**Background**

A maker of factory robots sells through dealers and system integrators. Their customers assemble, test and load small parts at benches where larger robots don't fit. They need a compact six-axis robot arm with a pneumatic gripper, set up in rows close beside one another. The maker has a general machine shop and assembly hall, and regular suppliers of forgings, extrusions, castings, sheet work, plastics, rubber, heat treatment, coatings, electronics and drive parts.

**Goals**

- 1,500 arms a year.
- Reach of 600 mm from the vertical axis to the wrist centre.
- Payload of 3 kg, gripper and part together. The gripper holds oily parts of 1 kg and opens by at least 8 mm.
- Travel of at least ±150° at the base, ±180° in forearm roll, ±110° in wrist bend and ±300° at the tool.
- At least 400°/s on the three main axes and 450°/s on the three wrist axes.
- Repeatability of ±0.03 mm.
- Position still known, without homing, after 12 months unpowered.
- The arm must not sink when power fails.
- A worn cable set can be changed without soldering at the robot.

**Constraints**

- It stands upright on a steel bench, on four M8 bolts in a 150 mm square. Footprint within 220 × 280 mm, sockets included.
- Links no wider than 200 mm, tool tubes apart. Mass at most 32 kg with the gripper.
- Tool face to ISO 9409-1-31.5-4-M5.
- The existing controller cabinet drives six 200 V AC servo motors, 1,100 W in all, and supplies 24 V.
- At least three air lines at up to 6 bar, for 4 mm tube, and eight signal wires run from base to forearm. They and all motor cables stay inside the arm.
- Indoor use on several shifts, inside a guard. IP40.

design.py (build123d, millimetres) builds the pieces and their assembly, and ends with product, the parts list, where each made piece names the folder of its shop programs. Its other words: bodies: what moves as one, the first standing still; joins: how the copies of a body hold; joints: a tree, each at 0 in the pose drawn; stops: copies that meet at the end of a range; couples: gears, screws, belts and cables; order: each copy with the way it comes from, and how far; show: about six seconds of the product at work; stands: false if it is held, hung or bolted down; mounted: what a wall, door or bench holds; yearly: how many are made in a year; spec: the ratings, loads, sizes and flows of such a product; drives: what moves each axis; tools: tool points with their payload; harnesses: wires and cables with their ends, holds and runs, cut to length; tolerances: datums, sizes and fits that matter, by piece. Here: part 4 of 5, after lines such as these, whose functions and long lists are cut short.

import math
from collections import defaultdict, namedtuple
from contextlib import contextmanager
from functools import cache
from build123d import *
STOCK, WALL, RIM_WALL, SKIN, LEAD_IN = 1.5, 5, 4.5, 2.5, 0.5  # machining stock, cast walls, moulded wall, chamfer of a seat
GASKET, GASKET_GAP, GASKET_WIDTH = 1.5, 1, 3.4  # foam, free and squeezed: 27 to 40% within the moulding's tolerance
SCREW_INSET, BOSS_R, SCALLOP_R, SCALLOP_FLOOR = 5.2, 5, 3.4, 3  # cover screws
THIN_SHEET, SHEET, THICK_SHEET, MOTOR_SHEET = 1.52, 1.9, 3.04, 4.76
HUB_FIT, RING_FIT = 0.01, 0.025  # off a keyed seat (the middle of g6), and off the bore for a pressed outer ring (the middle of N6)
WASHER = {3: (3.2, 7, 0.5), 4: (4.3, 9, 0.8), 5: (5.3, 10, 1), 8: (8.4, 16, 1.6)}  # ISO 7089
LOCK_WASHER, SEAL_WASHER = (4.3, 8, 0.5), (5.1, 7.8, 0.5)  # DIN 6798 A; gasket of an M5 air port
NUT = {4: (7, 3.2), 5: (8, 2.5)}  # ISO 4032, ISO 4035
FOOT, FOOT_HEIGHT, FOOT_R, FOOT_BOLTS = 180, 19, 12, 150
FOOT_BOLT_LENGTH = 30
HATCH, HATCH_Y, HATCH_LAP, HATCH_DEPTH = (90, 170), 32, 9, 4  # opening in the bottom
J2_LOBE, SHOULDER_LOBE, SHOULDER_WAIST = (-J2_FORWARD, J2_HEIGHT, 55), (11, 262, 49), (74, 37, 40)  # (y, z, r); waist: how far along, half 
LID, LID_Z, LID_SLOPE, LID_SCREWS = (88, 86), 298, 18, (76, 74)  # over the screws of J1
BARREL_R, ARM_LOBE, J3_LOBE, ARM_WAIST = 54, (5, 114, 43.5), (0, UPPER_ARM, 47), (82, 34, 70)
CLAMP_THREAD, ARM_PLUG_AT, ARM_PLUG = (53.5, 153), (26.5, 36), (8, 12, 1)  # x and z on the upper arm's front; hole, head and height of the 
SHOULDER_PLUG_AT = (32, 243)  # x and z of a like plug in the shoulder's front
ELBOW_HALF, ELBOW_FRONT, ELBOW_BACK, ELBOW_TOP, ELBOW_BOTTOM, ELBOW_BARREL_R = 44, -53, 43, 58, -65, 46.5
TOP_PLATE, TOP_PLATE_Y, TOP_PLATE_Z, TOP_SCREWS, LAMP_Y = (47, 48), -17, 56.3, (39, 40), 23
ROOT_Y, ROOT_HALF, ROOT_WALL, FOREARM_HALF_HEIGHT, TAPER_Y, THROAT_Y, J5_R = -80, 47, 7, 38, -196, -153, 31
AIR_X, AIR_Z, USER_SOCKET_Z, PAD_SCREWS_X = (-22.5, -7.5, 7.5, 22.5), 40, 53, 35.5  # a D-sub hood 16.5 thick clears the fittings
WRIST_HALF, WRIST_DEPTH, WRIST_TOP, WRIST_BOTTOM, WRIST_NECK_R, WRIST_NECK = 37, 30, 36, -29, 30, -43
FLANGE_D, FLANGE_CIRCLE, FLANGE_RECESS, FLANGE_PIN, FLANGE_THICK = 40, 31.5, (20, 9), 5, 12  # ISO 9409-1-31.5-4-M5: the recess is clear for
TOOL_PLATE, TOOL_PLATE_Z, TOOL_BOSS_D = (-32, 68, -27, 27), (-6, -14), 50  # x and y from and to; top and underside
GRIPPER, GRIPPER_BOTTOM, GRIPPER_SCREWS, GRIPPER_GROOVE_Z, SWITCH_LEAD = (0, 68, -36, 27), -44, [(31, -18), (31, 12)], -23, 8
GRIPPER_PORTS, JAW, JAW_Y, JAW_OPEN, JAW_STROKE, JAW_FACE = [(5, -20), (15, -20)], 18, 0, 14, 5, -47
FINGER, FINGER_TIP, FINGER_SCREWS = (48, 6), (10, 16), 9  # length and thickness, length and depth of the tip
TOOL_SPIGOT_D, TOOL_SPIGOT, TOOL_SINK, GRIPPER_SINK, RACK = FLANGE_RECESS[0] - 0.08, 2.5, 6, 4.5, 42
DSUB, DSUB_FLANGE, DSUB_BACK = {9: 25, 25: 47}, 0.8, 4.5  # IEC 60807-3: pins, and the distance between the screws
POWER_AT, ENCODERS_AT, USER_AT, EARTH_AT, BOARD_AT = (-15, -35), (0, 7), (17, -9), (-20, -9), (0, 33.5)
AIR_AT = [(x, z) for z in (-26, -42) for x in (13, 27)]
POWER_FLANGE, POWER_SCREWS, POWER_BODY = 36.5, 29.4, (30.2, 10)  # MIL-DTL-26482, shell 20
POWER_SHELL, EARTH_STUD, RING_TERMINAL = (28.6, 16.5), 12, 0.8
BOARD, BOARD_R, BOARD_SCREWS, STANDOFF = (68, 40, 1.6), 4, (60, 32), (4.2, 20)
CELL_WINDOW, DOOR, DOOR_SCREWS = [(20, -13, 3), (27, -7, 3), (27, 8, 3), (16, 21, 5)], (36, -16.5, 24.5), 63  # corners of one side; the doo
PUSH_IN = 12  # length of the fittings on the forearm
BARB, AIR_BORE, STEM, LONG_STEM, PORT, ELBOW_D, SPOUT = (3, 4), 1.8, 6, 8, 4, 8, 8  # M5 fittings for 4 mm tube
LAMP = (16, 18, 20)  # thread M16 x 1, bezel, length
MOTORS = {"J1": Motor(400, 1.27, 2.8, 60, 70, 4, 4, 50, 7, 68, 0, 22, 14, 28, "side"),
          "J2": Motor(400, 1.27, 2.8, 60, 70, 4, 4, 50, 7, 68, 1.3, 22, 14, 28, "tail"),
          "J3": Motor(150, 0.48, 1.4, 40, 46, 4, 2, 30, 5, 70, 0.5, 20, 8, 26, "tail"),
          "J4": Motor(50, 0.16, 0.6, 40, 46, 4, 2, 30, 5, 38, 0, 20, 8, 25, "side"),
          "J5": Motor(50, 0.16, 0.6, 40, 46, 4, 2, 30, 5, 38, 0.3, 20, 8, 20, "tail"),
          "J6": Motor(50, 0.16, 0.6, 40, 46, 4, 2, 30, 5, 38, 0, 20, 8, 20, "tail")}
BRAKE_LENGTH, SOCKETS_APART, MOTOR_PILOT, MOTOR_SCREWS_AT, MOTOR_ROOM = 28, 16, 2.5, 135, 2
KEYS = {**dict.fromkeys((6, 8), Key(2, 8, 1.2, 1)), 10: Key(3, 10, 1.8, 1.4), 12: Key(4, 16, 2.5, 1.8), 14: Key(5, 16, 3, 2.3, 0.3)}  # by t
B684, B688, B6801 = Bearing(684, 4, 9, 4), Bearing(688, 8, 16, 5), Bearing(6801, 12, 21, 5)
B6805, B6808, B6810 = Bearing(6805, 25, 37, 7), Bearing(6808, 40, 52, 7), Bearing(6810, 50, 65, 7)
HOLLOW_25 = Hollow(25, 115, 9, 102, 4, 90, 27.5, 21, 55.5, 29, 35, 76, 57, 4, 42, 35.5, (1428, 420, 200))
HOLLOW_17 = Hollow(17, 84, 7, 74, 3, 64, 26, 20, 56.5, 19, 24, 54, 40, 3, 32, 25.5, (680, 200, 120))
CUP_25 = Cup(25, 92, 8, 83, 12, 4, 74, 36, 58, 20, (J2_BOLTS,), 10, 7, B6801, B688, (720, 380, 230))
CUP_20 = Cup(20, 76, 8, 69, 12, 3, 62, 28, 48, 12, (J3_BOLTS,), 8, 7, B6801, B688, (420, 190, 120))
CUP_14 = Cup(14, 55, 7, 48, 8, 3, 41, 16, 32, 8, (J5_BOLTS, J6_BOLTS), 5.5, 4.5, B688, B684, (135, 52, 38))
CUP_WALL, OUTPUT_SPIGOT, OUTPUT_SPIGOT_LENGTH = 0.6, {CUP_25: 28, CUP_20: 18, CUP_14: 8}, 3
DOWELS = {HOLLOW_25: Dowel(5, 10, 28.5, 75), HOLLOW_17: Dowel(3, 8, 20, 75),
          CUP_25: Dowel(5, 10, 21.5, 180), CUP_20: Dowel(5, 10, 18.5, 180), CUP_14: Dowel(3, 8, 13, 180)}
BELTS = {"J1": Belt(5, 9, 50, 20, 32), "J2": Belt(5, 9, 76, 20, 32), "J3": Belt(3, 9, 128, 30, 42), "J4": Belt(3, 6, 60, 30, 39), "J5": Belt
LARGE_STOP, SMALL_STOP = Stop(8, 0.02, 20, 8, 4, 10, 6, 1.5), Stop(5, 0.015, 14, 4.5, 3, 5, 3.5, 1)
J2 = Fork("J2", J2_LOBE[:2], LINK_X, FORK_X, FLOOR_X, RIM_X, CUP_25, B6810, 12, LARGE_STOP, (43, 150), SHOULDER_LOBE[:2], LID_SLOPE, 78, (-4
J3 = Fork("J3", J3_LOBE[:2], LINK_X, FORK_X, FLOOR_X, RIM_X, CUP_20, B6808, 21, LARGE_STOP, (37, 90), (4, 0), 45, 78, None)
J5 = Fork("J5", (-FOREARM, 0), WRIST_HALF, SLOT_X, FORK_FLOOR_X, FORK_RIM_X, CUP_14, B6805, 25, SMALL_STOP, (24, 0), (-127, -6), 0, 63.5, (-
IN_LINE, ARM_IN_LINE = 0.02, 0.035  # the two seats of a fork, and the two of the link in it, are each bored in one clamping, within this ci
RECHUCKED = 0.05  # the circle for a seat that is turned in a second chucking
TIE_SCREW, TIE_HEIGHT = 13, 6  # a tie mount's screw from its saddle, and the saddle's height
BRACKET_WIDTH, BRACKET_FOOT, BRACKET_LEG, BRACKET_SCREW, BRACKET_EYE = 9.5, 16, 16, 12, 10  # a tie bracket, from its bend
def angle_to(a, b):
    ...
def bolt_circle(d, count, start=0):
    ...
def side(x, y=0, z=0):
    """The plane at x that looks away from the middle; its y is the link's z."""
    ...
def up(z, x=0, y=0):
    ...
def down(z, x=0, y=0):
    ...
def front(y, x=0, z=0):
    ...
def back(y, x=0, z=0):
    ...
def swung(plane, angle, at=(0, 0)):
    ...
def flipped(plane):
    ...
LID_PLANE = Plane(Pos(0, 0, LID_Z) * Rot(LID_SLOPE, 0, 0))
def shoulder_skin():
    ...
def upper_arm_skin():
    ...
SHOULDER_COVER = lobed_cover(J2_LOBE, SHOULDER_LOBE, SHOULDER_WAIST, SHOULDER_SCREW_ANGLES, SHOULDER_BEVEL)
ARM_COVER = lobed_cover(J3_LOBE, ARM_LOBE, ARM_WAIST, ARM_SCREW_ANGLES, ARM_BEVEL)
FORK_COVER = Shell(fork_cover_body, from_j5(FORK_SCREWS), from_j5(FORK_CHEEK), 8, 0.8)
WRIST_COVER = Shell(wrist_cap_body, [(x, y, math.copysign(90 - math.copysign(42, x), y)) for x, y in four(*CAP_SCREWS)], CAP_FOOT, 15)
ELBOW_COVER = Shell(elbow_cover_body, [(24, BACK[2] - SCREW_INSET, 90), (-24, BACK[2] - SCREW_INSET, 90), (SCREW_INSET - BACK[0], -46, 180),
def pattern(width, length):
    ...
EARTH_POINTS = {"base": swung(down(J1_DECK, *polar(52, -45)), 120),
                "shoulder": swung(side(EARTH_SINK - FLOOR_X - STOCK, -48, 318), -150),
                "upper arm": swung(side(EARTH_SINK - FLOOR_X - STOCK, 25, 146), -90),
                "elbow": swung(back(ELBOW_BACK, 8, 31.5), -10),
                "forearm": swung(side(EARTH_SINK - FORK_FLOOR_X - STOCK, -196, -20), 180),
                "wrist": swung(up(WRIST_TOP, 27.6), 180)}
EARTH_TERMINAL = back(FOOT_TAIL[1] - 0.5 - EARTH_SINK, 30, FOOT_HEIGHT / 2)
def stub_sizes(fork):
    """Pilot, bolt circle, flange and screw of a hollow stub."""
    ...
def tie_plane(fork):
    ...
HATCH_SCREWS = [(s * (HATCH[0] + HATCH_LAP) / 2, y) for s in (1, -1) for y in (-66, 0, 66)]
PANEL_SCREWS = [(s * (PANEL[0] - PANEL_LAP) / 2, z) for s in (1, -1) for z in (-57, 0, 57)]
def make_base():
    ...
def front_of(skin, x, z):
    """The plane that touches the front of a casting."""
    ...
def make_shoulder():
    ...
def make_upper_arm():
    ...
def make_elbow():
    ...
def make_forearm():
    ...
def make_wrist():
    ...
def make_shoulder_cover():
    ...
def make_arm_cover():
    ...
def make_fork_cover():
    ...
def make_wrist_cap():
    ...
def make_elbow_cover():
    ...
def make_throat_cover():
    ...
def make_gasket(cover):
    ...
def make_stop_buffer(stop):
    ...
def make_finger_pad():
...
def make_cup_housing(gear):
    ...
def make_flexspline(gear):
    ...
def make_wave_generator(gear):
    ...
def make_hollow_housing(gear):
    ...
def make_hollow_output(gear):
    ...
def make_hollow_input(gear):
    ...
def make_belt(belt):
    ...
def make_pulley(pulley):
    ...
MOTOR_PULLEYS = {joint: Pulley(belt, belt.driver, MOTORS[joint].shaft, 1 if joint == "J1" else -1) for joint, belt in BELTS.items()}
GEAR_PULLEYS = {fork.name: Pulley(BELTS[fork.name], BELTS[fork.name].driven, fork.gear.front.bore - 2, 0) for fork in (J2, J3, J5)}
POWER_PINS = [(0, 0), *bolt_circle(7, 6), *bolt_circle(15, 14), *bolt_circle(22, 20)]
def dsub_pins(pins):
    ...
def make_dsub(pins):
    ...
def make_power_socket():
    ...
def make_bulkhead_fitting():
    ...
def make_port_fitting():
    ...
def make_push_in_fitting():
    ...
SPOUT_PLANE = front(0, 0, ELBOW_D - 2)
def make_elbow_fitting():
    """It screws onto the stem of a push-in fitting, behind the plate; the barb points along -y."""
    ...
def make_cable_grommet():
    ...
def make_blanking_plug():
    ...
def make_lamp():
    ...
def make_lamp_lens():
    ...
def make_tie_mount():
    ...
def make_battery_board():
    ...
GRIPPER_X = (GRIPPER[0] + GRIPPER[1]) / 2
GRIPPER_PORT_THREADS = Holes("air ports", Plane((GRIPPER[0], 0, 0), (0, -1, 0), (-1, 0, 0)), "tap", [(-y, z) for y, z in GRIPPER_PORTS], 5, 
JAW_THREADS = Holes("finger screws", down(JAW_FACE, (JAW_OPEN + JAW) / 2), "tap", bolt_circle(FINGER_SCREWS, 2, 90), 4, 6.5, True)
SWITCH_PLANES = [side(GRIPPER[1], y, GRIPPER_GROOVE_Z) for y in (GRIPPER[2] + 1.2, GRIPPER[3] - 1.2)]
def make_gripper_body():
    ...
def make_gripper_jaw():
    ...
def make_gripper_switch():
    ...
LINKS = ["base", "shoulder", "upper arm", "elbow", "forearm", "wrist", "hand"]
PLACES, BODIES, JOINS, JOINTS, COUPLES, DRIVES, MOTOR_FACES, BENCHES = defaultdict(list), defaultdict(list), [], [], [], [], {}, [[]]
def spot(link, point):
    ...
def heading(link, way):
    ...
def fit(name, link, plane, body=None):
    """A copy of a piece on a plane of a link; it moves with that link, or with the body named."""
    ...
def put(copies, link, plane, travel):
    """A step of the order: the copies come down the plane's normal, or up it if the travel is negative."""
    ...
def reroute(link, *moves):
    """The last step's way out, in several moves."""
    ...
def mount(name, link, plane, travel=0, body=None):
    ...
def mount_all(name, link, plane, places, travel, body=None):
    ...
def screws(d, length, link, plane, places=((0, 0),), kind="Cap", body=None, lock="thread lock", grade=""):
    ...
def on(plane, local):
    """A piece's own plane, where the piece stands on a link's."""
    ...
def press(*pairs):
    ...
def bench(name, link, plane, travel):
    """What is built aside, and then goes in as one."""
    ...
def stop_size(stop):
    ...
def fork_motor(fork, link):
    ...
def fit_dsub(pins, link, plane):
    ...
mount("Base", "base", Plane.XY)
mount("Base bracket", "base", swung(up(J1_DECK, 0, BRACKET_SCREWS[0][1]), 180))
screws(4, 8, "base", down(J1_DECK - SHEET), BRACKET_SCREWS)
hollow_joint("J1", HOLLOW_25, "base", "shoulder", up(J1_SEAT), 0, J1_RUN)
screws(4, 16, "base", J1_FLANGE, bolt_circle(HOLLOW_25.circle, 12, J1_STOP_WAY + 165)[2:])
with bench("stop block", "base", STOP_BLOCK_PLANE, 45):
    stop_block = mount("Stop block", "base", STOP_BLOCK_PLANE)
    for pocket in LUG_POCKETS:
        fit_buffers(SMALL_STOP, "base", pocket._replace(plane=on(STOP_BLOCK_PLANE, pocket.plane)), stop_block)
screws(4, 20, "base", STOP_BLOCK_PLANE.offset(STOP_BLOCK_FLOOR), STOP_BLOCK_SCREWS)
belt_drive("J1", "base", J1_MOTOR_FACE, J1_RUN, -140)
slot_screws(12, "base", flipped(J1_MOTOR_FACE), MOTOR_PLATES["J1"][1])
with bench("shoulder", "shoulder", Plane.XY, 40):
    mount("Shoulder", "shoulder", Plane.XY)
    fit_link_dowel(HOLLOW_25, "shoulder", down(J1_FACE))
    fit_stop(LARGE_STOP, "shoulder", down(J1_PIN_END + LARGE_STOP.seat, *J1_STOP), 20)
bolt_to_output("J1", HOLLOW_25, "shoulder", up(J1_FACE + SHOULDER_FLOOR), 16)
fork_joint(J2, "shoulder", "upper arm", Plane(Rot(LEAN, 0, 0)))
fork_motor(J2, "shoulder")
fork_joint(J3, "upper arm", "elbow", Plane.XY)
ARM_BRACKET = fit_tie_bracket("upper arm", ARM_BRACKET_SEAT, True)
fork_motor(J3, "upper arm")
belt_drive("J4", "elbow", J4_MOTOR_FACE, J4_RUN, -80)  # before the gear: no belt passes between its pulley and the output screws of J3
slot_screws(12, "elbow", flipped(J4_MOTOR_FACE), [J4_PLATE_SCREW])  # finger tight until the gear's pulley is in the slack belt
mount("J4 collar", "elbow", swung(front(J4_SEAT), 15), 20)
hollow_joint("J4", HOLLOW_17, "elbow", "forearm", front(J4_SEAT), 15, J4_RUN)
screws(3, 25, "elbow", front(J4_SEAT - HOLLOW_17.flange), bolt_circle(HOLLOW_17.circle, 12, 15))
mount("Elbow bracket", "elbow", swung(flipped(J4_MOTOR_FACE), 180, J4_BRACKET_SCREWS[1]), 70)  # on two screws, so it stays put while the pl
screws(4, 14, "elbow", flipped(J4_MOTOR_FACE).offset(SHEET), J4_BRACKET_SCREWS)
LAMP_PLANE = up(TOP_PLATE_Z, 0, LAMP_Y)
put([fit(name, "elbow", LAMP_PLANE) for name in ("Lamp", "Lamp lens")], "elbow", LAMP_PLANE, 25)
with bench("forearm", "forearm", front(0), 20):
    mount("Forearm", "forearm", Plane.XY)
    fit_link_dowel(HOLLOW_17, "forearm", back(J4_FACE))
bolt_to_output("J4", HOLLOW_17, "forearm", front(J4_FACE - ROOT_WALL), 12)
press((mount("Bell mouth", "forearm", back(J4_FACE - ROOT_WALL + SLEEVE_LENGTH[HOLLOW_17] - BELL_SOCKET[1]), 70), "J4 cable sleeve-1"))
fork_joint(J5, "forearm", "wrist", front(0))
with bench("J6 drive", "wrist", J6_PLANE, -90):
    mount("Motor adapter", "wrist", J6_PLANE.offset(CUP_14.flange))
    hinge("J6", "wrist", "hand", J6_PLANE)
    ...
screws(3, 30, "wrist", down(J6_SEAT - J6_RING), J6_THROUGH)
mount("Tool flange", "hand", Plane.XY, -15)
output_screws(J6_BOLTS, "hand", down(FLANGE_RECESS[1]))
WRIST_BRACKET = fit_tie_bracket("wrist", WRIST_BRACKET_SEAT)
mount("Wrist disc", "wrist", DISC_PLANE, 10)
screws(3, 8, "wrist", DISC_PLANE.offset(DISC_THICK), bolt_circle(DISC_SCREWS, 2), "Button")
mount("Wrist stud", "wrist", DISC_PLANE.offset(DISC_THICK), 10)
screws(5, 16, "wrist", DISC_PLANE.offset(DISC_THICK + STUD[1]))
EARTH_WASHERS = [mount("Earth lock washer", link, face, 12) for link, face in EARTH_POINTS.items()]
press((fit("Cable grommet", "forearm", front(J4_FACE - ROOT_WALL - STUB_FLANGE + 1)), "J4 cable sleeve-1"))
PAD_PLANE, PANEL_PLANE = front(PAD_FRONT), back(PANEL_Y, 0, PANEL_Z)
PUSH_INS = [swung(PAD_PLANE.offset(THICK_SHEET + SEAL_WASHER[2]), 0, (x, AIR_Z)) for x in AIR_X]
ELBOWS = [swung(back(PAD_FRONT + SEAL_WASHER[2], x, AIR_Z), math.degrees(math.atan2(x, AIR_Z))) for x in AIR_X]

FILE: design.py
with bench("fitting plate", "forearm", PAD_PLANE, 15):
    mount("Fitting plate", "forearm", PAD_PLANE)
    ARM_USER_SOCKET = fit_dsub(9, "forearm", swung(PAD_PLANE.offset(THICK_SHEET), 0, (0, USER_SOCKET_Z)))
    for name, planes in (("Push-in fitting", PUSH_INS), ("Elbow fitting", ELBOWS)):
        put([fit("Sealing washer", "forearm", plane.offset(-SEAL_WASHER[2])) for plane in planes], "forearm", planes[0], 10)
        put([fit(name, "forearm", plane) for plane in planes], "forearm", planes[0], 10)
reroute("forearm", (0, -2.5, 0), (0, 0, 3), (0, -15, 0))  # the barbs go in over the sill
screws(3, 8, "forearm", PAD_PLANE.offset(THICK_SHEET), about((0, AIR_Z), bolt_circle(2 * PAD_SCREWS_X, 2)), "Button")
fork_motor(J5, "forearm")  # after the slack of the plate's hoses is laid in the root
PANEL_FACE = PANEL_PLANE.offset(THICK_SHEET)
STANDOFF_PLANE = swung(flipped(swung(PANEL_FACE, 0, BOARD_AT)), 180)
with bench("socket plate", "base", PANEL_PLANE, 40):
    panel = mount("Socket plate", "base", PANEL_PLANE)
    press(*[(standoff, panel) for standoff in mount_all("Board standoff", "base", STANDOFF_PLANE, pattern(*BOARD_SCREWS), -12)])
    press((mount("Earth stud", "base", flipped(swung(PANEL_FACE, 0, EARTH_AT)), -15), panel))  # stud and standoffs are self-clinching
    mount("Battery board", "base", STANDOFF_PLANE.offset(STANDOFF[1]), 10)
    screws(3, 6, "base", STANDOFF_PLANE.offset(STANDOFF[1] + BOARD[2]), pattern(*BOARD_SCREWS), "Button")
    ENCODER_SOCKET, BASE_USER_SOCKET = fit_dsub(25, "base", swung(PANEL_FACE, 0, ENCODERS_AT)), fit_dsub(9, "base", swung(PANEL_FACE, 0, USER_AT))
    mount("Power socket", "base", swung(PANEL_FACE, 0, POWER_AT), 15)
    screws(3, 6, "base", PANEL_FACE.offset(SKIN), about(POWER_AT, pattern(POWER_SCREWS, POWER_SCREWS)), "Button")
    mount_all("Bulkhead fitting", "base", PANEL_FACE, AIR_AT, 15)
    mount_all("Nut M5", "base", PANEL_PLANE.offset(-NUT[5][1]), AIR_AT, -12)
    earth_point = flipped(swung(PANEL_PLANE, 0, EARTH_AT))
    mount("Earth lock washer", "base", earth_point, 12)
    mount("Nut M4", "base", earth_point.offset(LOCK_WASHER[2]), 12)
    mount("Nut M4", "base", earth_point.offset(LOCK_WASHER[2] + NUT[4][1] + RING_TERMINAL), 12)  # it comes off once more for the earth wire's ring
screws(3, 8, "base", PANEL_FACE, PANEL_SCREWS, "Button")
mount("Battery door", "base", swung(PANEL_FACE, 0, BOARD_AT), 15)  # the cell faces this door, and its board stands between the fingers and the wiring
screws(3, 6, "base", PANEL_FACE.offset(THIN_SHEET), about(BOARD_AT, bolt_circle(DOOR_SCREWS, 2)), "Button", lock="nylon patch")
for link, face in EARTH_POINTS.items():
    screws(4, 8, link, face.offset(LOCK_WASHER[2] + RING_TERMINAL), kind="Button", lock=None)
mount("Earth lock washer", "base", EARTH_TERMINAL, 12)
screws(4, 8, "base", EARTH_TERMINAL.offset(LOCK_WASHER[2]), kind="Button", lock=None)

# Plates and covers
for name, link, plane, sheet, places in (("Bottom plate", "base", down(HATCH_DEPTH, 0, HATCH_Y), THIN_SHEET, HATCH_SCREWS), ("Shoulder lid", "shoulder", LID_PLANE, SHEET, pattern(*LID_SCREWS)),
                                         ("Elbow plate", "elbow", up(TOP_PLATE_Z, 0, TOP_PLATE_Y), SHEET, pattern(*TOP_SCREWS))):
    mount(name, link, plane, 90)
    if plane is LID_PLANE:
        reroute(link, plane.z_dir * 8, plane.y_dir * 120)
    screws(3, 6, link, plane.offset(sheet), places, "Button")
for link, skin, at in (("upper arm", upper_arm_skin, ARM_PLUG_AT), ("shoulder", shoulder_skin, SHOULDER_PLUG_AT)):
    press((mount("Blanking plug", link, front_of(skin, *at), 8), f"{link.capitalize()}-1"))
JOINS.append([mount("Throat cover", "forearm", front(THROAT_Y), 14), "Forearm-1", "snap"])
for name, cover, fork, link, tail in (("Shoulder", SHOULDER_COVER, J2, "shoulder", SHOULDER_LOBE), ("Arm", ARM_COVER, J3, "upper arm", ARM_LOBE), ("Fork", FORK_COVER, J5, "forearm", (0, 0))):
    line = angle_to(fork.centre, tail)
    for rim in (swung(side(fork.rim, *fork.centre), line), swung(side(-fork.rim, *fork.centre), 180 - line)):
        mount(f"{name} gasket", link, rim, 25)
        mount(f"{name} cover", link, rim.offset(GASKET_GAP), 25)
        screws(3, 10, link, rim.offset(GASKET_GAP + SCALLOP_FLOOR), cover.screws, lock="nylon patch")  # liquid thread lock would crack the ABS
for name, cover, link, rim in (("Elbow cover", ELBOW_COVER, "elbow", back(ELBOW_BACK)), ("Wrist cap", WRIST_COVER, "wrist", up(WRIST_TOP))):
    mount(f"{link.capitalize()} gasket", link, rim, 40)
    mount(name, link, rim.offset(GASKET_GAP), 40)
    screws(3, 8, link, rim.offset(GASKET_GAP + SCALLOP_FLOOR), cover.screws, lock="nylon patch")

# The tool, and the bolts that go through the foot into the bench
with bench("gripper plate", "hand", Plane.XY, -10):
    tool_plate = mount("Gripper plate", "hand", Plane.XY)
    press((mount("Tool dowel", "hand", up(-5, *TOOL_PIN[0]), 10), tool_plate))
screws(5, 16, "hand", down(TOOL_PLATE_Z[1] + TOOL_SINK), TOOL_SCREWS)
with bench("gripper", "hand", Plane.XY, -10):
    jaws = {"right jaw": 1, "left jaw": -1}
    put([fit("Gripper body", "hand", Plane.XY), *[fit("Gripper switch", "hand", plane) for plane in SWITCH_PLANES],
         *[fit("Gripper jaw", "hand", swung(up(0, GRIPPER_X, JAW_Y), 90 - 90 * s), jaw) for jaw, s in jaws.items()]], "hand", Plane.XY, 0)
    press(*[(f"Gripper switch-{k}", "Gripper body-1") for k in (1, 2)])  # each is clamped in its groove by a screw of its own
    mount_all("Port fitting", "hand", GRIPPER_PORT_THREADS.plane, GRIPPER_PORT_THREADS.places, 8)
    for jaw, s in jaws.items():
        seat = up(JAW_FACE, GRIPPER_X + s * (JAW_OPEN + JAW) / 2, JAW_Y)
        with bench(f"{jaw} finger", "hand", seat, -10):
            finger, tip = mount("Finger", "hand", seat, 0, jaw), side(-s * JAW / 2, FINGER[0] - (JAW + FINGER_TIP[0]) / 2, -FINGER_TIP[1] / 2)
            JOINS.append([mount("Finger pad", "hand", on(seat, tip), 5, jaw), finger, "glue"])
        screws(4, 12, "hand", flipped(seat.offset(-FINGER[1])), JAW_THREADS.places, body=jaw)
        JOINTS.append({"name": jaw, "type": "slide", "on": "hand", "moves": jaw, "at": spot("hand", seat.origin), "axis": heading("hand", (-s, 0, 0)), "range": [0, JAW_STROKE]})
screws(4, 10, "hand", up(TOOL_PLATE_Z[0] - GRIPPER_SINK), GRIPPER_SCREWS)
reroute("hand", (0, 0, 16), (80, 0, 0))
COUPLES.append({"follows": "left jaw", "drive": "right jaw", "ratio": 1, "between": ["Gripper jaw-2", "Gripper jaw-1"], "unit": True})
DRIVES.append({"joint": "right jaw", "by": ["Gripper body-1", "Gripper jaw-1"], "rated": 198, "peak": 198, "speed": 100})  # both jaws together, at 5.5 bar: the pads hold 99 N dry and 40 oiled (friction 0.5 and 0.2)
FOOT_SCREWS = []
for x, y in pattern(FOOT_BOLTS, FOOT_BOLTS):
    mount("Washer M8", "base", up(FOOT_HEIGHT, x, y))
    reroute("base", (0, 0, 5), (x, y, 0))
    FOOT_SCREWS += screws(8, FOOT_BOLT_LENGTH, "base", up(FOOT_HEIGHT + WASHER[8][2], x, y), lock=None)
    reroute("base", (0, 0, 40), (x, y, 0))


# ---------------------------------------------------------------- wiring
# The controller stands in its own cabinet, with the fuses and the stop circuit that cuts the six drives and drops the brakes; the arm works inside a guard.
# 200 V, three phases and earth for each motor, from its drive through the power socket: J1, J2 2.8 A (8.4 peak), J3 1.4 A, J4 to J6 0.6 A.
# 24 V through the power socket: a switched pair for each of the brakes of J2, J3 and J5, 0.3 A, and for the lamp, 0.02 A.
# 5 V 0.1 A and a twisted, screened data pair for each encoder, from its drive through the 25-pin socket; 3.6 V from the battery board.
# Nine wires (24 V, 0.5 A) and four air lines (6 bar at most) for the tool, from the base to the forearm; the gripper's 5/2 valve stands before the base.
# The socket plate is earthed at its stud. A bonding wire runs from a pin of its own to an earth screw in each casting in turn, 0.09 ohm as far as the wrist; each motor has its own earth wire besides.
# All wires are insulated for 600 V, as they share one bundle. The screens pass the plug pairs on spare pins and end on the 25-pin socket's shell
# Each harness is soldered, crimped and tested on the bench, and plug pairs join them. The arm's and the wrist's are wear parts: their plugs pass every bore, one at a time.
# After a change the encoders are zeroed again by the zero holes. The moving lengths are greased, and lie loose in a braid so that each strand twists alone.
MOTOR_WIRE = {400: "AWG20", 150: "AWG22", 50: "AWG24"}
Pair = namedtuple("Pair", "plug link plane near far")  # the plane looks away from the base; near and far: the harnesses that it joins

PAIRS = {"large motors": Pair("Micro-Fit 2x5", "base", front(22, 40, 46), "Power tail", "Arm"),
         "small motors": Pair("Micro-Fit 2x6", "base", front(22, 40, 34), "Power tail", "Arm"),
         "brakes": Pair("Micro-Fit 2x4", "base", front(22, 40, 58), "Power tail", "Arm"),
         "large encoders": Pair("DF11 2x7", "base", front(22, -40, 58), "Signal tail", "Arm"),
         "small encoders": Pair("DF11 2x11", "base", front(22, -40, 46), "Signal tail", "Arm"),
         "user lines": Pair("DF11 2x5", "base", front(22, -40, 70), "Signal tail", "Arm"),
         "lamp leads": Pair("JST SM 2", "elbow", Plane((-10, -2, 40), (0, 1, 0), (1, 0, 0)), "Arm", "Lamp tail"),
         "tool lines": Pair("DF11 2x5", "forearm", back(-124, -60, -22), "Arm", "Tool tail"),
         "wrist motor": Pair("Micro-Fit 2x4", "forearm", front(-130, -54, 22), "Arm", "Wrist"),  # two ways more than the J5 motor's plug beside it, so the two can't be swapped
         "wrist encoder": Pair("DF11 2x4", "forearm", front(-130, -54, 11), "Arm", "Wrist")}


def end(copy, by, link, plane, pins=(), **more):
    places = {"pins": {str(k): spot(link, plane.from_local_coords(pin)) for k, pin in enumerate(pins, 1)}} if pins else {}
    return {**({"on": copy} if copy else {"body": link}), "by": by, "at": spot(link, plane.origin), "out": heading(link, plane.z_dir), "row": heading(link, plane.x_dir), **places, **more}


def contacts(copy, link, face, depth, pins):
    return end(copy, "solder", link, flipped(face.offset(-depth)), [(x, -y) for x, y in pins])  # soldered and sleeved on the bench, with the socket in its plate


def hold(link, at, along, **how):
    return {"at": spot(link, at), "along": heading(link, along), **how}


def saddle(fork, link, bundle, mount):
    plane = tie_plane(fork).offset(TIE_HEIGHT + bundle / 2)
    return hold(link, plane.origin, plane.x_dir, tie=f"Tie mount-{mount}")


def along_leg(link, plane, bundle, aside, bracket):
    return hold(link, plane.from_local_coords((aside, (SHEET + bundle) / 2, SHEET / 2 + BRACKET_EYE)), plane.z_dir, tie=f"Tie bracket-{bracket}")


def led(link, *points):
    return [spot(link, point) for point in points]


ON_PLATES = {"power": contacts("Power socket-1", "base", swung(PANEL_FACE, 0, POWER_AT), POWER_BODY[1], POWER_PINS),
             "encoders": contacts(ENCODER_SOCKET, "base", swung(PANEL_FACE, 0, ENCODERS_AT), DSUB_BACK, dsub_pins(25)),
             "user": contacts(BASE_USER_SOCKET, "base", swung(PANEL_FACE, 0, USER_AT), DSUB_BACK, dsub_pins(9)),
             "tool": contacts(ARM_USER_SOCKET, "forearm", swung(PAD_PLANE.offset(THICK_SHEET), 0, (0, USER_SOCKET_Z)), DSUB_BACK, dsub_pins(9)),
             "earth": end("Earth stud-1", "ring M4", "base", Plane(PANEL_PLANE.from_local_coords((*EARTH_AT, -LOCK_WASHER[2] - NUT[4][1])), (0, -1, 0), (-1, 0, 0))),
             "battery": {"board": "Battery board-1", "ref": "J1"}}
ENDS = {**ON_PLATES, "lamp": end("Lamp-1", "lead", "elbow", flipped(LAMP_PLANE.offset(-LAMP[2])), bolt_circle(6, 2))}
for name, pair in PAIRS.items():
    ENDS[f"{name} socket"] = end(None, pair.plug, pair.link, flipped(pair.plane), mates=f"{pair.far}.{name} plug")
    ENDS[f"{name} plug"] = end(None, pair.plug, pair.link, pair.plane, mates=f"{pair.near}.{name} socket")
WIRES, CABLES, PINS_USED = [], [], defaultdict(int)


def next_pin(housing):
    PINS_USED[housing] += 1
    return PINS_USED[housing]


def connect(net, start, pairs, finish, size, colour, amps):
    """One conductor, parted at each of the plug pairs on its way."""
    pins = [start, *[f"{pair} {half}.{pin}" for pair, pin in zip(pairs, map(next_pin, pairs)) for half in ("socket", "plug")], finish]
    WIRES.extend([net, a, b, f"{size} PTFE flex 600 V {colour}", amps] for a, b in zip(pins[::2], pins[1::2]))


def from_power(net, *way):
    connect(net, f"power.{next_pin('power')}", *way)


def supply(joint, source, pairs, colours, amps):
    for net, colour in colours.items():
        start, finish = (f"{housing}.{next_pin(housing)}" for housing in (source, f"{joint} encoder"))
        connect(net, start, pairs, finish, "AWG28", colour, amps)


def data_pair(joint, pairs):
    cores = (("DATA+", "blue", 0.02), ("DATA-", "white", 0.02))
    ends = ["encoders", *[f"{pair} {half}" for pair in pairs for half in ("socket", "plug")], f"{joint} encoder"]
    pins = [[str(next_pin(housing)) for _ in cores] for housing in ("encoders", *pairs, ends[-1])]
    for a, b, pins_a, pins_b in zip(ends[::2], ends[1::2], pins, pins[1:]):
        CABLES.append({"kind": "1x2x0.05 screened robot cable, PTFE 600 V", "d": 2, "from": a, "to": b,
                       "cores": [[f"{joint}_{net}", pin_a, pin_b, colour, amps] for (net, colour, amps), pin_a, pin_b in zip(cores, pins_a, pins_b)]})


for terminal in ("earth", "base earth"):
    from_power("PE", [], f"{terminal}.1", "AWG20", "green-yellow", 0)
for link, face in EARTH_POINTS.items():
    ENDS[f"{link} earth"] = end(f"{link.capitalize()}-1", "ring M4", link, Plane(face.offset(LOCK_WASHER[2]).origin, face.z_dir, face.x_dir))
for before, link in zip(LINKS, LINKS[1:-1]):
    pairs = {"shoulder": ["large motors"], "wrist": ["wrist motor"]}.get(link, [])
    connect("PE", f"{before} earth.1", pairs, f"{link} earth.1", "AWG20" if link in ("forearm", "wrist") else "AWG18", "green-yellow", 0)
for joint, motor in MOTORS.items():
    link, face = MOTOR_FACES[joint]
    sockets, size = on(face, motor_sockets(motor)), "large" if motor.watts > 50 else "small"
    power, signal = ([f"{size} {kind}s"] * (link != "base") + [f"wrist {kind}"] * (link == "wrist") for kind in ("motor", "encoder"))
    for name, plug, s in (("power", "Micro-Fit 2x3", -1), ("encoder", "JST GH 6", 1)):
        ENDS[f"{joint} {name}"] = end(f"{joint} motor encoder-1", plug, link, swung(sockets, 0, (s * SOCKETS_APART / 2, 0)))
    for pin, (phase, colour) in enumerate((("U", "red"), ("V", "white"), ("W", "black")), 1):
        from_power(f"{joint}_{phase}", power, f"{joint} power.{pin}", MOTOR_WIRE[motor.watts], colour, motor.amps)
    from_power("PE", power, f"{joint} power.4", MOTOR_WIRE[motor.watts], "green-yellow", 0)
    for pin, pole, colour in ((5, "+", "yellow"), (6, "-", "blue"))[:2 * bool(motor.brake)]:
        from_power(f"{joint}_BRAKE{pole}", ["brakes"], f"{joint} power.{pin}", "AWG24", colour, 0.3)
    supply(joint, "encoders", signal, {f"{joint}_5V": "red", f"{joint}_0V": "black"}, 0.1)
    data_pair(joint, signal)
    supply(joint, "battery", signal, {"VBAT": "orange", "GND": "brown"}, 0.001)
for pin, pole, colour in ((1, "+", "green"), (2, "-", "grey")):
    from_power(f"LAMP{pole}", ["brakes", "lamp leads"], f"lamp.{pin}", "AWG24", colour, 0.02)
for pin in range(1, 10):
    connect(f"USER{pin}", f"user.{pin}", ["user lines", "tool lines"], f"tool.{pin}", "AWG28", "violet", 0.5)
for k, (at, plane) in enumerate(zip(AIR_AT, ELBOWS), 1):
    ENDS[f"air in {k}"] = end(f"Bulkhead fitting-{k}", "fitting", "base", flipped(swung(PANEL_FACE.offset(-STEM - BARB[1]), 0, at)))
    ENDS[f"air out {k}"] = end(f"Elbow fitting-{k}", "fitting", "forearm", on(plane, SPOUT_PLANE.offset(SPOUT)))
    CABLES.append({"kind": "PU hose 3x2", "d": 3, "from": f"air in {k}", "to": f"air out {k}"})

HOLDS = {"J1 branch": hold("base", (-12, 105, 92), (-0.8, -1, -0.4)),
         "left wall": hold("base", (-46, 66, 62), (0, -1, -0.3), by="tape", on="Base-1"),  # a tie on an adhesive base
         "right wall": hold("base", (47.5, 72, 46), (0, -1, -0.2), by="tape", on="Base-1"),
         "hoses": hold("base", (-39, 78, 36), (0, 1, 0.4)),
         "base": hold("base", (0, 1, 40), (0, 0, 1), tie="Base bracket-1"),
         "shoulder": saddle(J2, "shoulder", 14, 1),
         "upper arm": along_leg("upper arm", ARM_BRACKET, 13, 4, 1),
         "elbow": hold("elbow", (-29, 8, -1), (1, 0, 0), tie="Elbow bracket-1"),
         "forearm": hold("forearm", (0, -87, 0), (0, -1, 0), by="Cable grommet-1"),
         "fork": saddle(J5, "forearm", 5, 2),
         "wrist": along_leg("wrist", WRIST_BRACKET, 5, -1, 2)}


def braided(*via):
    return {"via": list(via), "cover": "braid"}


def harness(name, after, *runs, plate=None):
    """What lies along these runs. A tail is soldered to its plate on the bench, and plugged and tied in the arm once the plate is on."""
    stops = [stop for run in runs for stop in (run["via"] if "via" in run else run) if isinstance(stop, str)]
    ends, holds = ({stop: table[stop] | ({"after": f"@{plate}"} if plate and stop not in ON_PLATES else {}) for stop in stops if stop in table} for table in (ENDS, HOLDS))
    return {"name": name, "after": after, "ends": ends, "holds": holds, "runs": list(runs),
            "wires": [wire for wire in WIRES if wire[1].split(".")[0] in stops], "cables": [cable for cable in CABLES if cable["from"] in stops]}


def to_pair(name, length):
    """From the tie under J1, round to one of the pairs beside it."""
    x, _, z = PAIRS[name].plane.origin
    return ["base", length, *led("base", (0.2 * x, -10, 18), (0.7 * x, -26, 10 + z / 3), (x, -12, z - 4)), f"{name} plug"]


HARNESSES = [
    harness("Power tail", "Nut M4-1", ["power", 45, "earth"], ["power", 85, "J1 power"], ["power", 80, *led("base", (36, 98, 52)), "right wall"],
            ["right wall", 150, *led("base", (55, 30, 62), (52, -5, 115)), "base earth"],
            *[["right wall", length, f"{name} socket"] for name, length in (("large motors", 44), ("small motors", 46), ("brakes", 47))], plate="socket plate"),
    harness("Signal tail", "Nut M4-1", ["encoders", 34, "J1 branch", 85, "J1 encoder"], ["battery", 40, "J1 branch", 64, "left wall"], ["user", 85, "left wall"],
            *[["left wall", length, f"{name} socket"] for name, length in (("large encoders", 42), ("small encoders", 45), ("user lines", 44))], plate="socket plate"),
    harness("Arm", EARTH_WASHERS[-1],
            *[to_pair(name, length) for name, length in (("large motors", 120), ("small motors", 110), ("brakes", 130), ("large encoders", 130), ("small encoders", 120), ("user lines", 135))],
            ["base", 140, *led("base", (-12, 6, 16), (-36, 34, 18)), "hoses"], *[["hoses", 85, f"air in {k}"] for k in range(1, 5)],
            braided("base", 312, *led("base", (0, 0, 110), (0, 0, 180)), *led("shoulder", (-28, -20, 222), (-60, -30, 250)), "shoulder"),
            ["shoulder", 125, *led("shoulder", (-62, -24, 248), (-64, -2, 230), (-80, 12, 238)), "J2 power"],
            ["shoulder", 135, *led("shoulder", (-62, -24, 248), (-62, 0, 228), (-78, 16, 234)), "J2 encoder"], ["shoulder", 45, "shoulder earth"],
            braided("shoulder", 250, *led("shoulder", (-70, -80, 306), (-50, -100, 320)), *led("upper arm", (-20, 2, 10), (-2, 12, 46), (-18, 22, 82)), "upper arm"),
            ["upper arm", 75, *led("upper arm", (-76, 20, 96)), "J3 power"],
            ["upper arm", 80, *led("upper arm", (-76, 16, 94)), "J3 encoder"], ["upper arm", 75, *led("upper arm", (-66, 30, 108)), "upper arm earth"],
            braided("upper arm", 220, *led("upper arm", (-76, 24, 118), (-79, 12, 195), (-62, 6, 238)), "elbow"),
            ["elbow", 70, *led("elbow", (-22, 40, 14)), "elbow earth"],
            braided("elbow", 310, *led("elbow", (-6, 13, -8), (11, 28, -17), (26, 47, -17), (28, 61, 4), (10, 64, 22), (-13, 55, 23), (-23, 33, 15), (-14, 12, 6), (-1, -9, 1), (0, -30, 0), (0, -70, 0)), "forearm"),
            ["elbow", 64, *led("elbow", (-20, 6, 10), (-31, 0, 32)), "lamp leads socket"], ["elbow", 70, *led("elbow", (-4, 26, 6)), "J4 power"], ["elbow", 61, *led("elbow", (-12, 28, 6)), "J4 encoder"],
            *[["forearm", 110, *led("forearm", (s * 2, -103, -10), (s * 12, -104, -24), (s * 24, -104, -12), (x, -104, 14)), f"air out {k}"] for k, s, x in ((1, -1, -24), (2, 1, 8), (3, 1, 16), (4, 1, 26))],
            ["forearm", 80, *led("forearm", (-20, -101, -8), (-52, -108, -10)), "J5 power"],
            ["forearm", 105, *led("forearm", (-20, -101, -3), (-52, -104, 0)), "J5 encoder"],
            ["forearm", 120, *led("forearm", (-20, -101, -14), (-48, -114, -18), (-52, -142, -22)), "tool lines socket"],
            ["forearm", 130, *led("forearm", (-20, -102, -12), (-48, -116, -16)), "forearm earth"],
            ["forearm", 78, *led("forearm", (-20, -102, 8)), "wrist motor socket"], ["forearm", 78, *led("forearm", (-20, -102, 4)), "wrist encoder socket"]),
    harness("Lamp tail", "Lamp-1", ["lamp", 40, "lamp leads plug"]),
    harness("Tool tail", "Jack screw-2", ["tool", 135, *led("forearm", (-2, -102, 44), (-26, -102, 10), (-54, -106, -14)), "tool lines plug"], plate="fitting plate"),
    harness("Wrist", EARTH_WASHERS[-1], ["wrist motor plug", 35, "fork"], ["wrist encoder plug", 35, "fork"],
            braided("fork", 162, *led("forearm", (-62, -222, 4), (-48, -250, 0)), *led("wrist", (-24, -2, 12)), "wrist"),
            ["wrist", 40, "J6 power"], ["wrist", 62, "J6 encoder"], ["wrist", 65, *led("wrist", (-10, -10, 56)), "wrist earth"])]

TUBES = [(450, [(-36, 36, 82), (-56, 8, 58), (-82, -4, 32), (-128, 0, -16), (-168, 0, -66), (-158, 0, -89), (-120, 0, -95), (-76, 0, -91)]),
         (435, [(-21, 44, 85), (-44, 8, 62), (-68, -22, 26), (-110, -10, -28), (-135, -4, -72), (-118, -4, -92), (-76, -8, -89)])]
for k, ((length, way), plane, port) in enumerate(zip(TUBES, PUSH_INS, GRIPPER_PORT_THREADS.places[::-1]), 1):
    HARNESSES.append({"name": f"Gripper tube {k}", "runs": [["arm", length, *led("wrist", *way), "gripper"]],
                      "ends": {"arm": end(f"Push-in fitting-{k}", "fitting", "forearm", plane.offset(PUSH_IN)),
                               "gripper": end(f"Port fitting-{3 - k}", "fitting", "hand", swung(GRIPPER_PORT_THREADS.plane.offset(3 + BARB[1]), 0, port))},
                      "cables": [{"kind": "white PU hose 4x2.5", "d": 4, "from": "arm", "to": "gripper", "colour": "white"}]})

# The reed switches come with the gripper and are not used: their leads are cut short. A user who wants them runs leads beside the tubes to the forearm's socket.
for k, plane in enumerate(SWITCH_PLANES, 1):
    HARNESSES.append({"name": f"Switch lead {k}", "runs": [["switch", SWITCH_LEAD, "input"]],
                      "ends": {"switch": end(f"Gripper switch-{k}", "lead", "hand", plane),
                               "input": {"by": "open", "body": "hand", "at": spot("hand", plane.offset(SWITCH_LEAD).origin), "out": heading("hand", -plane.z_dir)}},
                      "cables": [{"kind": "grey 2x0.08 cable", "d": 2.4, "from": "switch", "to": "input", "colour": "grey",
                                  "cores": [[f"JAW{k}+", "1", "1", "brown", 0.01], [f"JAW{k}-", "2", "2", "blue", 0.01]]}]})


def copies(name, piece):
    return [place * piece for place in PLACES[name]]


if __name__ == "__main__":
    assembly = Compound(children=[
        *copies("Base", make_base()),  # Base
        *copies("Base bracket", make_base_bracket()),  # Base bracket
        *copies("Hollow gear 25 housing", make_hollow_housing(HOLLOW_25)),  # Hollow gear 25 housing
        *copies("Hollow gear 25 rollers", make_gear_rollers(HOLLOW_25)),  # Hollow gear 25 rollers
        *copies("Hollow gear 25 lip seal", make_gear_seal(HOLLOW_25)),  # Hollow gear 25 lip seal
        *copies("Hollow gear 25 output", make_hollow_output(HOLLOW_25)),  # Hollow gear 25 output
        *copies("Hollow gear 25 wave generator", make_hollow_input(HOLLOW_25)),  # Hollow gear 25 wave generator
        *copies("J1 gear pulley", make_hollow_pulley(HOLLOW_25, BELTS["J1"])),  # J1 gear pulley
        *copies("Stop block", make_stop_block()),  # Stop block
        *copies("J1 motor stator", make_motor_stator(MOTORS["J1"])),  # J1 motor stator
        *copies("J1 motor case", make_motor_case(MOTORS["J1"])),  # J1 motor case
        *copies("J1 motor encoder", make_motor_encoder(MOTORS["J1"])),  # J1 motor encoder
        *copies("J1 motor rotor", make_motor_rotor(MOTORS["J1"])),  # J1 motor rotor
        *copies("J1 motor plate", make_motor_plate("J1")),  # J1 motor plate
        *copies("J1 motor pulley", make_pulley(MOTOR_PULLEYS["J1"])),  # J1 motor pulley
        *copies("J1 belt", make_belt(BELTS["J1"])),  # J1 belt
        *copies("Washer M3", make_washer(3)),  # Washer M3
        *copies("Washer M4", make_washer(4)),  # Washer M4
        *copies("Washer M5", make_washer(5)),  # Washer M5
        *copies("Shoulder", make_shoulder()),  # Shoulder
        *copies("Large stop pin", make_stop_pin(LARGE_STOP)),  # Large stop pin
        *copies("Large stop buffer", make_stop_buffer(LARGE_STOP)),  # Large stop buffer
        *copies("J1 cable sleeve", make_cable_sleeve(HOLLOW_25)),  # J1 cable sleeve
        *copies("Upper arm", make_upper_arm()),  # Upper arm
        *copies("Bearing 6810 inner ring", make_inner_ring(B6810)),  # Bearing 6810 inner ring
        *copies("Bearing 6810 outer ring", make_outer_ring(B6810)),  # Bearing 6810 outer ring
        *copies("Cup gear 25 housing", make_cup_housing(CUP_25)),  # Cup gear 25 housing
        *copies("Cup gear 25 rollers", make_gear_rollers(CUP_25)),  # Cup gear 25 rollers
        *copies("Cup gear 25 lip seal", make_gear_seal(CUP_25)),  # Cup gear 25 lip seal
        *copies("Cup gear 25 output", make_flexspline(CUP_25)),  # Cup gear 25 output
        *copies("Large input shaft", make_input_shaft(J2)),  # Large input shaft
        *copies("Cup gear 25 wave generator", make_wave_generator(CUP_25)),  # Cup gear 25 wave generator
        *copies("Bearing 6801 inner ring", make_inner_ring(B6801)),  # Bearing 6801 inner ring
        *copies("Bearing 6801 outer ring", make_outer_ring(B6801)),  # Bearing 6801 outer ring
        *copies("Bearing 688 inner ring", make_inner_ring(B688)),  # Bearing 688 inner ring
        *copies("Bearing 688 outer ring", make_outer_ring(B688)),  # Bearing 688 outer ring
        *copies("Bearing shim 21", make_shim(21)),  # Bearing shim 21
        *copies("O-ring 71", make_o_ring(CUP_25)),  # O-ring 71
        *copies("J2 gear cap", make_gear_cap(J2.gear)),  # J2 gear cap
        *copies("J2 gear pulley", make_pulley(GEAR_PULLEYS["J2"])),  # J2 gear pulley
        *copies("Wave washer 53", make_wave_washer(53)),  # Wave washer 53
        *copies("J2 stub", make_stub(J2)),  # J2 stub
        *copies("Tie mount", make_tie_mount()),  # Tie mount
        *copies("J2 motor stator", make_motor_stator(MOTORS["J2"])),  # J2 motor stator
        *copies("J2 motor case", make_motor_case(MOTORS["J2"])),  # J2 motor case
        *copies("J2 motor encoder", make_motor_encoder(MOTORS["J2"])),  # J2 motor encoder
        *copies("J2 motor brake", make_motor_brake(MOTORS["J2"])),  # J2 motor brake
        *copies("J2 motor rotor", make_motor_rotor(MOTORS["J2"])),  # J2 motor rotor
        *copies("J2 motor plate", make_motor_plate("J2")),  # J2 motor plate
        *copies("J2 motor pulley", make_pulley(MOTOR_PULLEYS["J2"])),  # J2 motor pulley
        *copies("J2 belt", make_belt(BELTS["J2"])),  # J2 belt
        *copies("Elbow", make_elbow()),  # Elbow
        *copies("Bearing 6808 inner ring", make_inner_ring(B6808)),  # Bearing 6808 inner ring
        *copies("Bearing 6808 outer ring", make_outer_ring(B6808)),  # Bearing 6808 outer ring
        *copies("Cup gear 20 housing", make_cup_housing(CUP_20)),  # Cup gear 20 housing
        *copies("Cup gear 20 rollers", make_gear_rollers(CUP_20)),  # Cup gear 20 rollers
        *copies("Cup gear 20 lip seal", make_gear_seal(CUP_20)),  # Cup gear 20 lip seal
        *copies("Cup gear 20 output", make_flexspline(CUP_20)),  # Cup gear 20 output
        *copies("Cup gear 20 wave generator", make_wave_generator(CUP_20)),  # Cup gear 20 wave generator
        *copies("O-ring 59", make_o_ring(CUP_20)),  # O-ring 59
        *copies("J3 gear cap", make_gear_cap(J3.gear)),  # J3 gear cap
        *copies("J3 gear pulley", make_pulley(GEAR_PULLEYS["J3"])),  # J3 gear pulley
        *copies("Wave washer 43", make_wave_washer(43)),  # Wave washer 43
        *copies("J3 stub", make_stub(J3)),  # J3 stub
        *copies("J3 motor stator", make_motor_stator(MOTORS["J3"])),  # J3 motor stator
        *copies("J3 motor case", make_motor_case(MOTORS["J3"])),  # J3 motor case
        *copies("J3 motor encoder", make_motor_encoder(MOTORS["J3"])),  # J3 motor encoder
        *copies("J3 motor brake", make_motor_brake(MOTORS["J3"])),  # J3 motor brake
        *copies("J3 motor rotor", make_motor_rotor(MOTORS["J3"])),  # J3 motor rotor
        *copies("J3 motor plate", make_motor_plate("J3")),  # J3 motor plate
        *copies("J3 motor pulley", make_pulley(MOTOR_PULLEYS["J3"])),  # J3 motor pulley
        *copies("J3 belt", make_belt(BELTS["J3"])),  # J3 belt
        *copies("J4 collar", make_j4_collar()),  # J4 collar
        *copies("Hollow gear 17 housing", make_hollow_housing(HOLLOW_17)),  # Hollow gear 17 housing
        *copies("Hollow gear 17 rollers", make_gear_rollers(HOLLOW_17)),  # Hollow gear 17 rollers
        *copies("Hollow gear 17 lip seal", make_gear_seal(HOLLOW_17)),  # Hollow gear 17 lip seal
        *copies("Hollow gear 17 output", make_hollow_output(HOLLOW_17)),  # Hollow gear 17 output
        *copies("Hollow gear 17 wave generator", make_hollow_input(HOLLOW_17)),  # Hollow gear 17 wave generator
        *copies("J4 gear pulley", make_hollow_pulley(HOLLOW_17, BELTS["J4"])),  # J4 gear pulley
        *copies("J4 motor stator", make_motor_stator(MOTORS["J4"])),  # J4 motor stator
        *copies("J4 motor case", make_motor_case(MOTORS["J4"])),  # J4 motor case
        *copies("J4 motor encoder", make_motor_encoder(MOTORS["J4"])),  # J4 motor encoder
        *copies("J4 motor rotor", make_motor_rotor(MOTORS["J4"])),  # J4 motor rotor
        *copies("J4 motor plate", make_motor_plate("J4")),  # J4 motor plate
        *copies("J4 motor pulley", make_pulley(MOTOR_PULLEYS["J4"])),  # J4 motor pulley
        *copies("J4 belt", make_belt(BELTS["J4"])),  # J4 belt
        *copies("Elbow bracket", make_elbow_bracket()),  # Elbow bracket
        *copies("Tie bracket", make_tie_bracket()),  # Tie bracket
        *copies("Bell mouth", make_bell_mouth()),  # Bell mouth
        *copies("Lamp", make_lamp()),  # Lamp
        *copies("Lamp lens", make_lamp_lens()),  # Lamp lens
        *copies("Forearm", make_forearm()),  # Forearm
        *copies("J4 cable sleeve", make_cable_sleeve(HOLLOW_17)),  # J4 cable sleeve
        *copies("Wrist", make_wrist()),  # Wrist
        *copies("Bearing 6805 inner ring", make_inner_ring(B6805)),  # Bearing 6805 inner ring
        *copies("Bearing 6805 outer ring", make_outer_ring(B6805)),  # Bearing 6805 outer ring
        *copies("Cup gear 14 housing", make_cup_housing(CUP_14)),  # Cup gear 14 housing
        *copies("Cup gear 14 rollers", make_gear_rollers(CUP_14)),  # Cup gear 14 rollers
        *copies("Cup gear 14 lip seal", make_gear_seal(CUP_14)),  # Cup gear 14 lip seal
        *copies("Cup gear 14 output", make_flexspline(CUP_14)),  # Cup gear 14 output
        *copies("Small input shaft", make_input_shaft(J5)),  # Small input shaft
        *copies("Cup gear 14 wave generator", make_wave_generator(CUP_14)),  # Cup gear 14 wave generator
        *copies("Bearing 684 inner ring", make_inner_ring(B684)),  # Bearing 684 inner ring
        *copies("Bearing 684 outer ring", make_outer_ring(B684)),  # Bearing 684 outer ring
        *copies("Bearing shim 16", make_shim(16)),  # Bearing shim 16
        *copies("O-ring 38", make_o_ring(CUP_14)),  # O-ring 38
        *copies("J5 gear cap", make_gear_cap(J5.gear)),  # J5 gear cap
        *copies("J5 gear pulley", make_pulley(GEAR_PULLEYS["J5"])),  # J5 gear pulley
        *copies("Wave washer 28", make_wave_washer(28)),  # Wave washer 28
        *copies("J5 stub", make_stub(J5)),  # J5 stub
        *copies("Small stop pin", make_stop_pin(SMALL_STOP)),  # Small stop pin
        *copies("Small stop buffer", make_stop_buffer(SMALL_STOP)),  # Small stop buffer
        *copies("Motor adapter", make_motor_adapter()),  # Motor adapter
        *copies("J6 motor stator", make_motor_stator(MOTORS["J6"])),  # J6 motor stator
        *copies("J6 motor case", make_motor_case(MOTORS["J6"])),  # J6 motor case
        *copies("J6 motor encoder", make_motor_encoder(MOTORS["J6"])),  # J6 motor encoder
        *copies("J6 motor rotor", make_motor_rotor(MOTORS["J6"])),  # J6 motor rotor
        *copies("J6 collar", make_j6_collar()),  # J6 collar
        *copies("Tool flange", make_tool_flange()),  # Tool flange
        *copies("Wrist disc", make_wrist_disc()),  # Wrist disc
        *copies("Wrist stud", make_wrist_stud()),  # Wrist stud
        *copies("Cable grommet", make_cable_grommet()),  # Cable grommet
        *copies("J5 motor stator", make_motor_stator(MOTORS["J5"])),  # J5 motor stator
        *copies("J5 motor case", make_motor_case(MOTORS["J5"])),  # J5 motor case
        *copies("J5 motor encoder", make_motor_encoder(MOTORS["J5"])),  # J5 motor encoder
        *copies("J5 motor brake", make_motor_brake(MOTORS["J5"])),  # J5 motor brake
        *copies("J5 motor rotor", make_motor_rotor(MOTORS["J5"])),  # J5 motor rotor
        *copies("J5 motor plate", make_motor_plate("J5")),  # J5 motor plate
        *copies("J5 motor pulley", make_pulley(MOTOR_PULLEYS["J5"])),  # J5 motor pulley
        *copies("J5 belt", make_belt(BELTS["J5"])),  # J5 belt
        *copies("Fitting plate", make_fitting_plate()),  # Fitting plate
        *copies("D-sub 9 socket", make_dsub(9)),  # D-sub 9 socket
        *copies("Jack screw", make_jack_screw()),  # Jack screw
        *copies("Sealing washer", make_sealing_washer()),  # Sealing washer
        *copies("Push-in fitting", make_push_in_fitting()),  # Push-in fitting
        *copies("Elbow fitting", make_elbow_fitting()),  # Elbow fitting
        *copies("Socket plate", make_socket_plate()),  # Socket plate
        *copies("Board standoff", make_board_standoff()),  # Board standoff
        *copies("Earth stud", make_earth_stud()),  # Earth stud

        *copies("Battery board", make_battery_board()),  # Battery board
        *copies("Battery door", make_battery_door()),  # Battery door
        *copies("D-sub 25 socket", make_dsub(25)),  # D-sub 25 socket
        *copies("Power socket", make_power_socket()),  # Power socket
        *copies("Bulkhead fitting", make_bulkhead_fitting()),  # Bulkhead fitting
        *copies("Nut M5", make_nut(5)),  # Nut M5
        *copies("Earth lock washer", make_earth_lock_washer()),  # Earth lock washer
        *copies("Nut M4", make_nut(4)),  # Nut M4
        *copies("Bottom plate", make_bottom_plate()),  # Bottom plate
        *copies("Shoulder lid", make_shoulder_lid()),  # Shoulder lid
        *copies("Elbow plate", make_elbow_plate()),  # Elbow plate
        *copies("Blanking plug", make_blanking_plug()),  # Blanking plug
        *copies("Throat cover", make_throat_cover()),  # Throat cover
        *copies("Shoulder gasket", make_gasket(SHOULDER_COVER)),  # Shoulder gasket
        *copies("Shoulder cover", make_shoulder_cover()),  # Shoulder cover
        *copies("Arm gasket", make_gasket(ARM_COVER)),  # Arm gasket
        *copies("Arm cover", make_arm_cover()),  # Arm cover
        *copies("Fork gasket", make_gasket(FORK_COVER)),  # Fork gasket
        *copies("Fork cover", make_fork_cover()),  # Fork cover
        *copies("Elbow gasket", make_gasket(ELBOW_COVER)),  # Elbow gasket
        *copies("Elbow cover", make_elbow_cover()),  # Elbow cover
        *copies("Wrist gasket", make_gasket(WRIST_COVER)),  # Wrist gasket
        *copies("Wrist cap", make_wrist_cap()),  # Wrist cap
        *copies("Gripper plate", make_gripper_plate()),  # Gripper plate
        *copies("Tool dowel", make_tool_dowel()),  # Tool dowel
        *copies("Gripper body", make_gripper_body()),  # Gripper body
        *copies("Gripper switch", make_gripper_switch()),  # Gripper switch
        *copies("Gripper jaw", make_gripper_jaw()),  # Gripper jaw
        *copies("Port fitting", make_port_fitting()),  # Port fitting
        *copies("Finger", make_finger()),  # Finger
        *copies("Finger pad", make_finger_pad()),  # Finger pad
        *copies("Parallel key 2", make_key(KEYS[8])),  # Parallel key 2
        *copies("Parallel key 3", make_key(KEYS[10])),  # Parallel key 3
        *copies("Parallel key 4", make_key(KEYS[12])),  # Parallel key 4
        *copies("Parallel key 5", make_key(KEYS[14])),  # Parallel key 5
        *copies("Output dowel 3", make_output_dowel(DOWELS[CUP_14])),  # Output dowel 3
        *copies("Output dowel 5", make_output_dowel(DOWELS[CUP_25])),  # Output dowel 5
        *copies("Washer M8", make_washer(8)),  # Washer M8
        *copies("Button screw M3x6 with thread lock", make_button_screw(3, 6)),  # Button screw M3x6 with thread lock
        *copies("Button screw M3x8 with thread lock", make_button_screw(3, 8)),  # Button screw M3x8 with thread lock
        *copies("Button screw M3x6 with nylon patch", make_button_screw(3, 6)),  # Button screw M3x6 with nylon patch
        *copies("Button screw M4x8", make_button_screw(4, 8)),  # Button screw M4x8
        *copies("Cap screw M3x8 with nylon patch", make_cap_screw(3, 8)),  # Cap screw M3x8 with nylon patch
        *copies("Cap screw M3x8 with thread lock", make_cap_screw(3, 8)),  # Cap screw M3x8 with thread lock
        *copies("Cap screw M3x10 with nylon patch", make_cap_screw(3, 10)),  # Cap screw M3x10 with nylon patch
        *copies("Cap screw M3x12 with thread lock", make_cap_screw(3, 12)),  # Cap screw M3x12 with thread lock
        *copies("Cap screw M3x16 with thread lock", make_cap_screw(3, 16)),  # Cap screw M3x16 with thread lock
        *copies("Cap screw M3x22 with thread lock", make_cap_screw(3, 22)),  # Cap screw M3x22 with thread lock
        *copies("Cap screw M3x25 with thread lock", make_cap_screw(3, 25)),  # Cap screw M3x25 with thread lock
        *copies("Cap screw M3x30 with thread lock", make_cap_screw(3, 30)),  # Cap screw M3x30 with thread lock
        *copies("Cap screw M3x8 12.9 with thread lock", make_cap_screw(3, 8)),  # Cap screw M3x8 12.9 with thread lock
        *copies("Cap screw M3x10 12.9 with thread lock", make_cap_screw(3, 10)),  # Cap screw M3x10 12.9 with thread lock
        *copies("Cap screw M4x8 with thread lock", make_cap_screw(4, 8)),  # Cap screw M4x8 with thread lock
        *copies("Cap screw M4x10 with thread lock", make_cap_screw(4, 10)),  # Cap screw M4x10 with thread lock
        *copies("Cap screw M4x12 with thread lock", make_cap_screw(4, 12)),  # Cap screw M4x12 with thread lock
        *copies("Cap screw M4x14 with thread lock", make_cap_screw(4, 14)),  # Cap screw M4x14 with thread lock
        *copies("Cap screw M4x16 with thread lock", make_cap_screw(4, 16)),  # Cap screw M4x16 with thread lock
        *copies("Cap screw M4x20 with thread lock", make_cap_screw(4, 20)),  # Cap screw M4x20 with thread lock
        *copies("Cap screw M5x16 with thread lock", make_cap_screw(5, 16)),  # Cap screw M5x16 with thread lock
        *copies("Cap screw M5x16 10.9 with thread lock", make_cap_screw(5, 16)),  # Cap screw M5x16 10.9 with thread lock
        *copies("Cap screw M8x30", make_cap_screw(8, 30)),  # Cap screw M8x30
        *copies("Set screw M3x4 with thread lock", make_set_screw(3, 4)),  # Set screw M3x4 with thread lock
        *copies("Set screw M4x5 with thread lock", make_set_screw(4, 5)),  # Set screw M4x5 with thread lock
    ])


def fork_seats(fork, zone=IN_LINE):
    seats = ((fork.inner + 2, fork.gear.body), (-fork.inner - 2, stub_sizes(fork)[0]))
    return [{"at": [x, *fork.centre], "d": d, "size": "H7", "position": zone, "ra": 1.6} for x, d in seats]


def barrel_seats(fork, zone=IN_LINE):
    seats = ((fork.floor - fork.gear.reach - 2, OUTPUT_SPIGOT[fork.gear], "H6"), (3 - fork.link, fork.far.outside - RING_FIT, "JS6"))
    return [{"at": [x, 0, 0], "d": d, "size": size, "position": zone, "ra": 1.6} for x, d, size in seats]


def diameters(sizes, steps, size, ra=1.6, **more):
    return [{"at": [0, 0, (sizes[2 * k] + sizes[2 * k + 2]) / 2], "d": sizes[2 * k + 1], "size": size, "ra": ra, **more} for k in steps]


def centring(piece):
    """The spigot and the seat that centre a wave generator, turned in one chucking."""
    return diameters(piece.outside, (0,), "js7", position=IN_LINE) + diameters(piece.inside, (0,), "JS7", position=IN_LINE)


FEATURES = {"Shoulder": fork_seats(J2), "Upper arm": barrel_seats(J2, ARM_IN_LINE) + fork_seats(J3, ARM_IN_LINE),
            "Elbow": barrel_seats(J3), "Forearm": fork_seats(J5), "Wrist": barrel_seats(J5),
            **{f"{fork.name} stub": diameters(stub(fork).outside, (0, 1), "js7", position=IN_LINE) for fork in (J2, J3, J5)},
            **{f"{fork.name} gear cap": centring(gear_cap(fork.gear)) for fork in (J2, J3, J5)},
            "Motor adapter": centring(MOTOR_ADAPTER),
            "Tool flange": [*diameters(TOOL_FLANGE.outside, (0,), "h8", position=IN_LINE), *diameters(TOOL_FLANGE.inside, (0,), "H7", position=IN_LINE),
                            *diameters(TOOL_FLANGE.inside, (2,), "JS7", position=RECHUCKED), {"at": [*TOOL_PIN[0], 3], "d": FLANGE_PIN, "size": "H7"}],
            "J6 collar": diameters(J6_COLLAR.outside, (0, 2), "js10", 3.2) + diameters(J6_COLLAR.inside, (0, 1), "JS10", 3.2),
            "J4 cable sleeve": diameters(cable_sleeve(HOLLOW_17).outside, (0,), "js9"),
            "Bell mouth": diameters(BELL_MOUTH.inside, (0,), "JS10"),
            **{f"{size} input shaft": diameters(input_shaft(fork).outside, SHAFT_SEATS, "js5", 0.4) for size, fork in (("Large", J2), ("Small", J5))},
            **{f"{stop_size(stop)} stop pin": diameters(stop_pin(stop).outside, (0,), [0, 0.006], 0.4) for stop in (LARGE_STOP, SMALL_STOP)}}
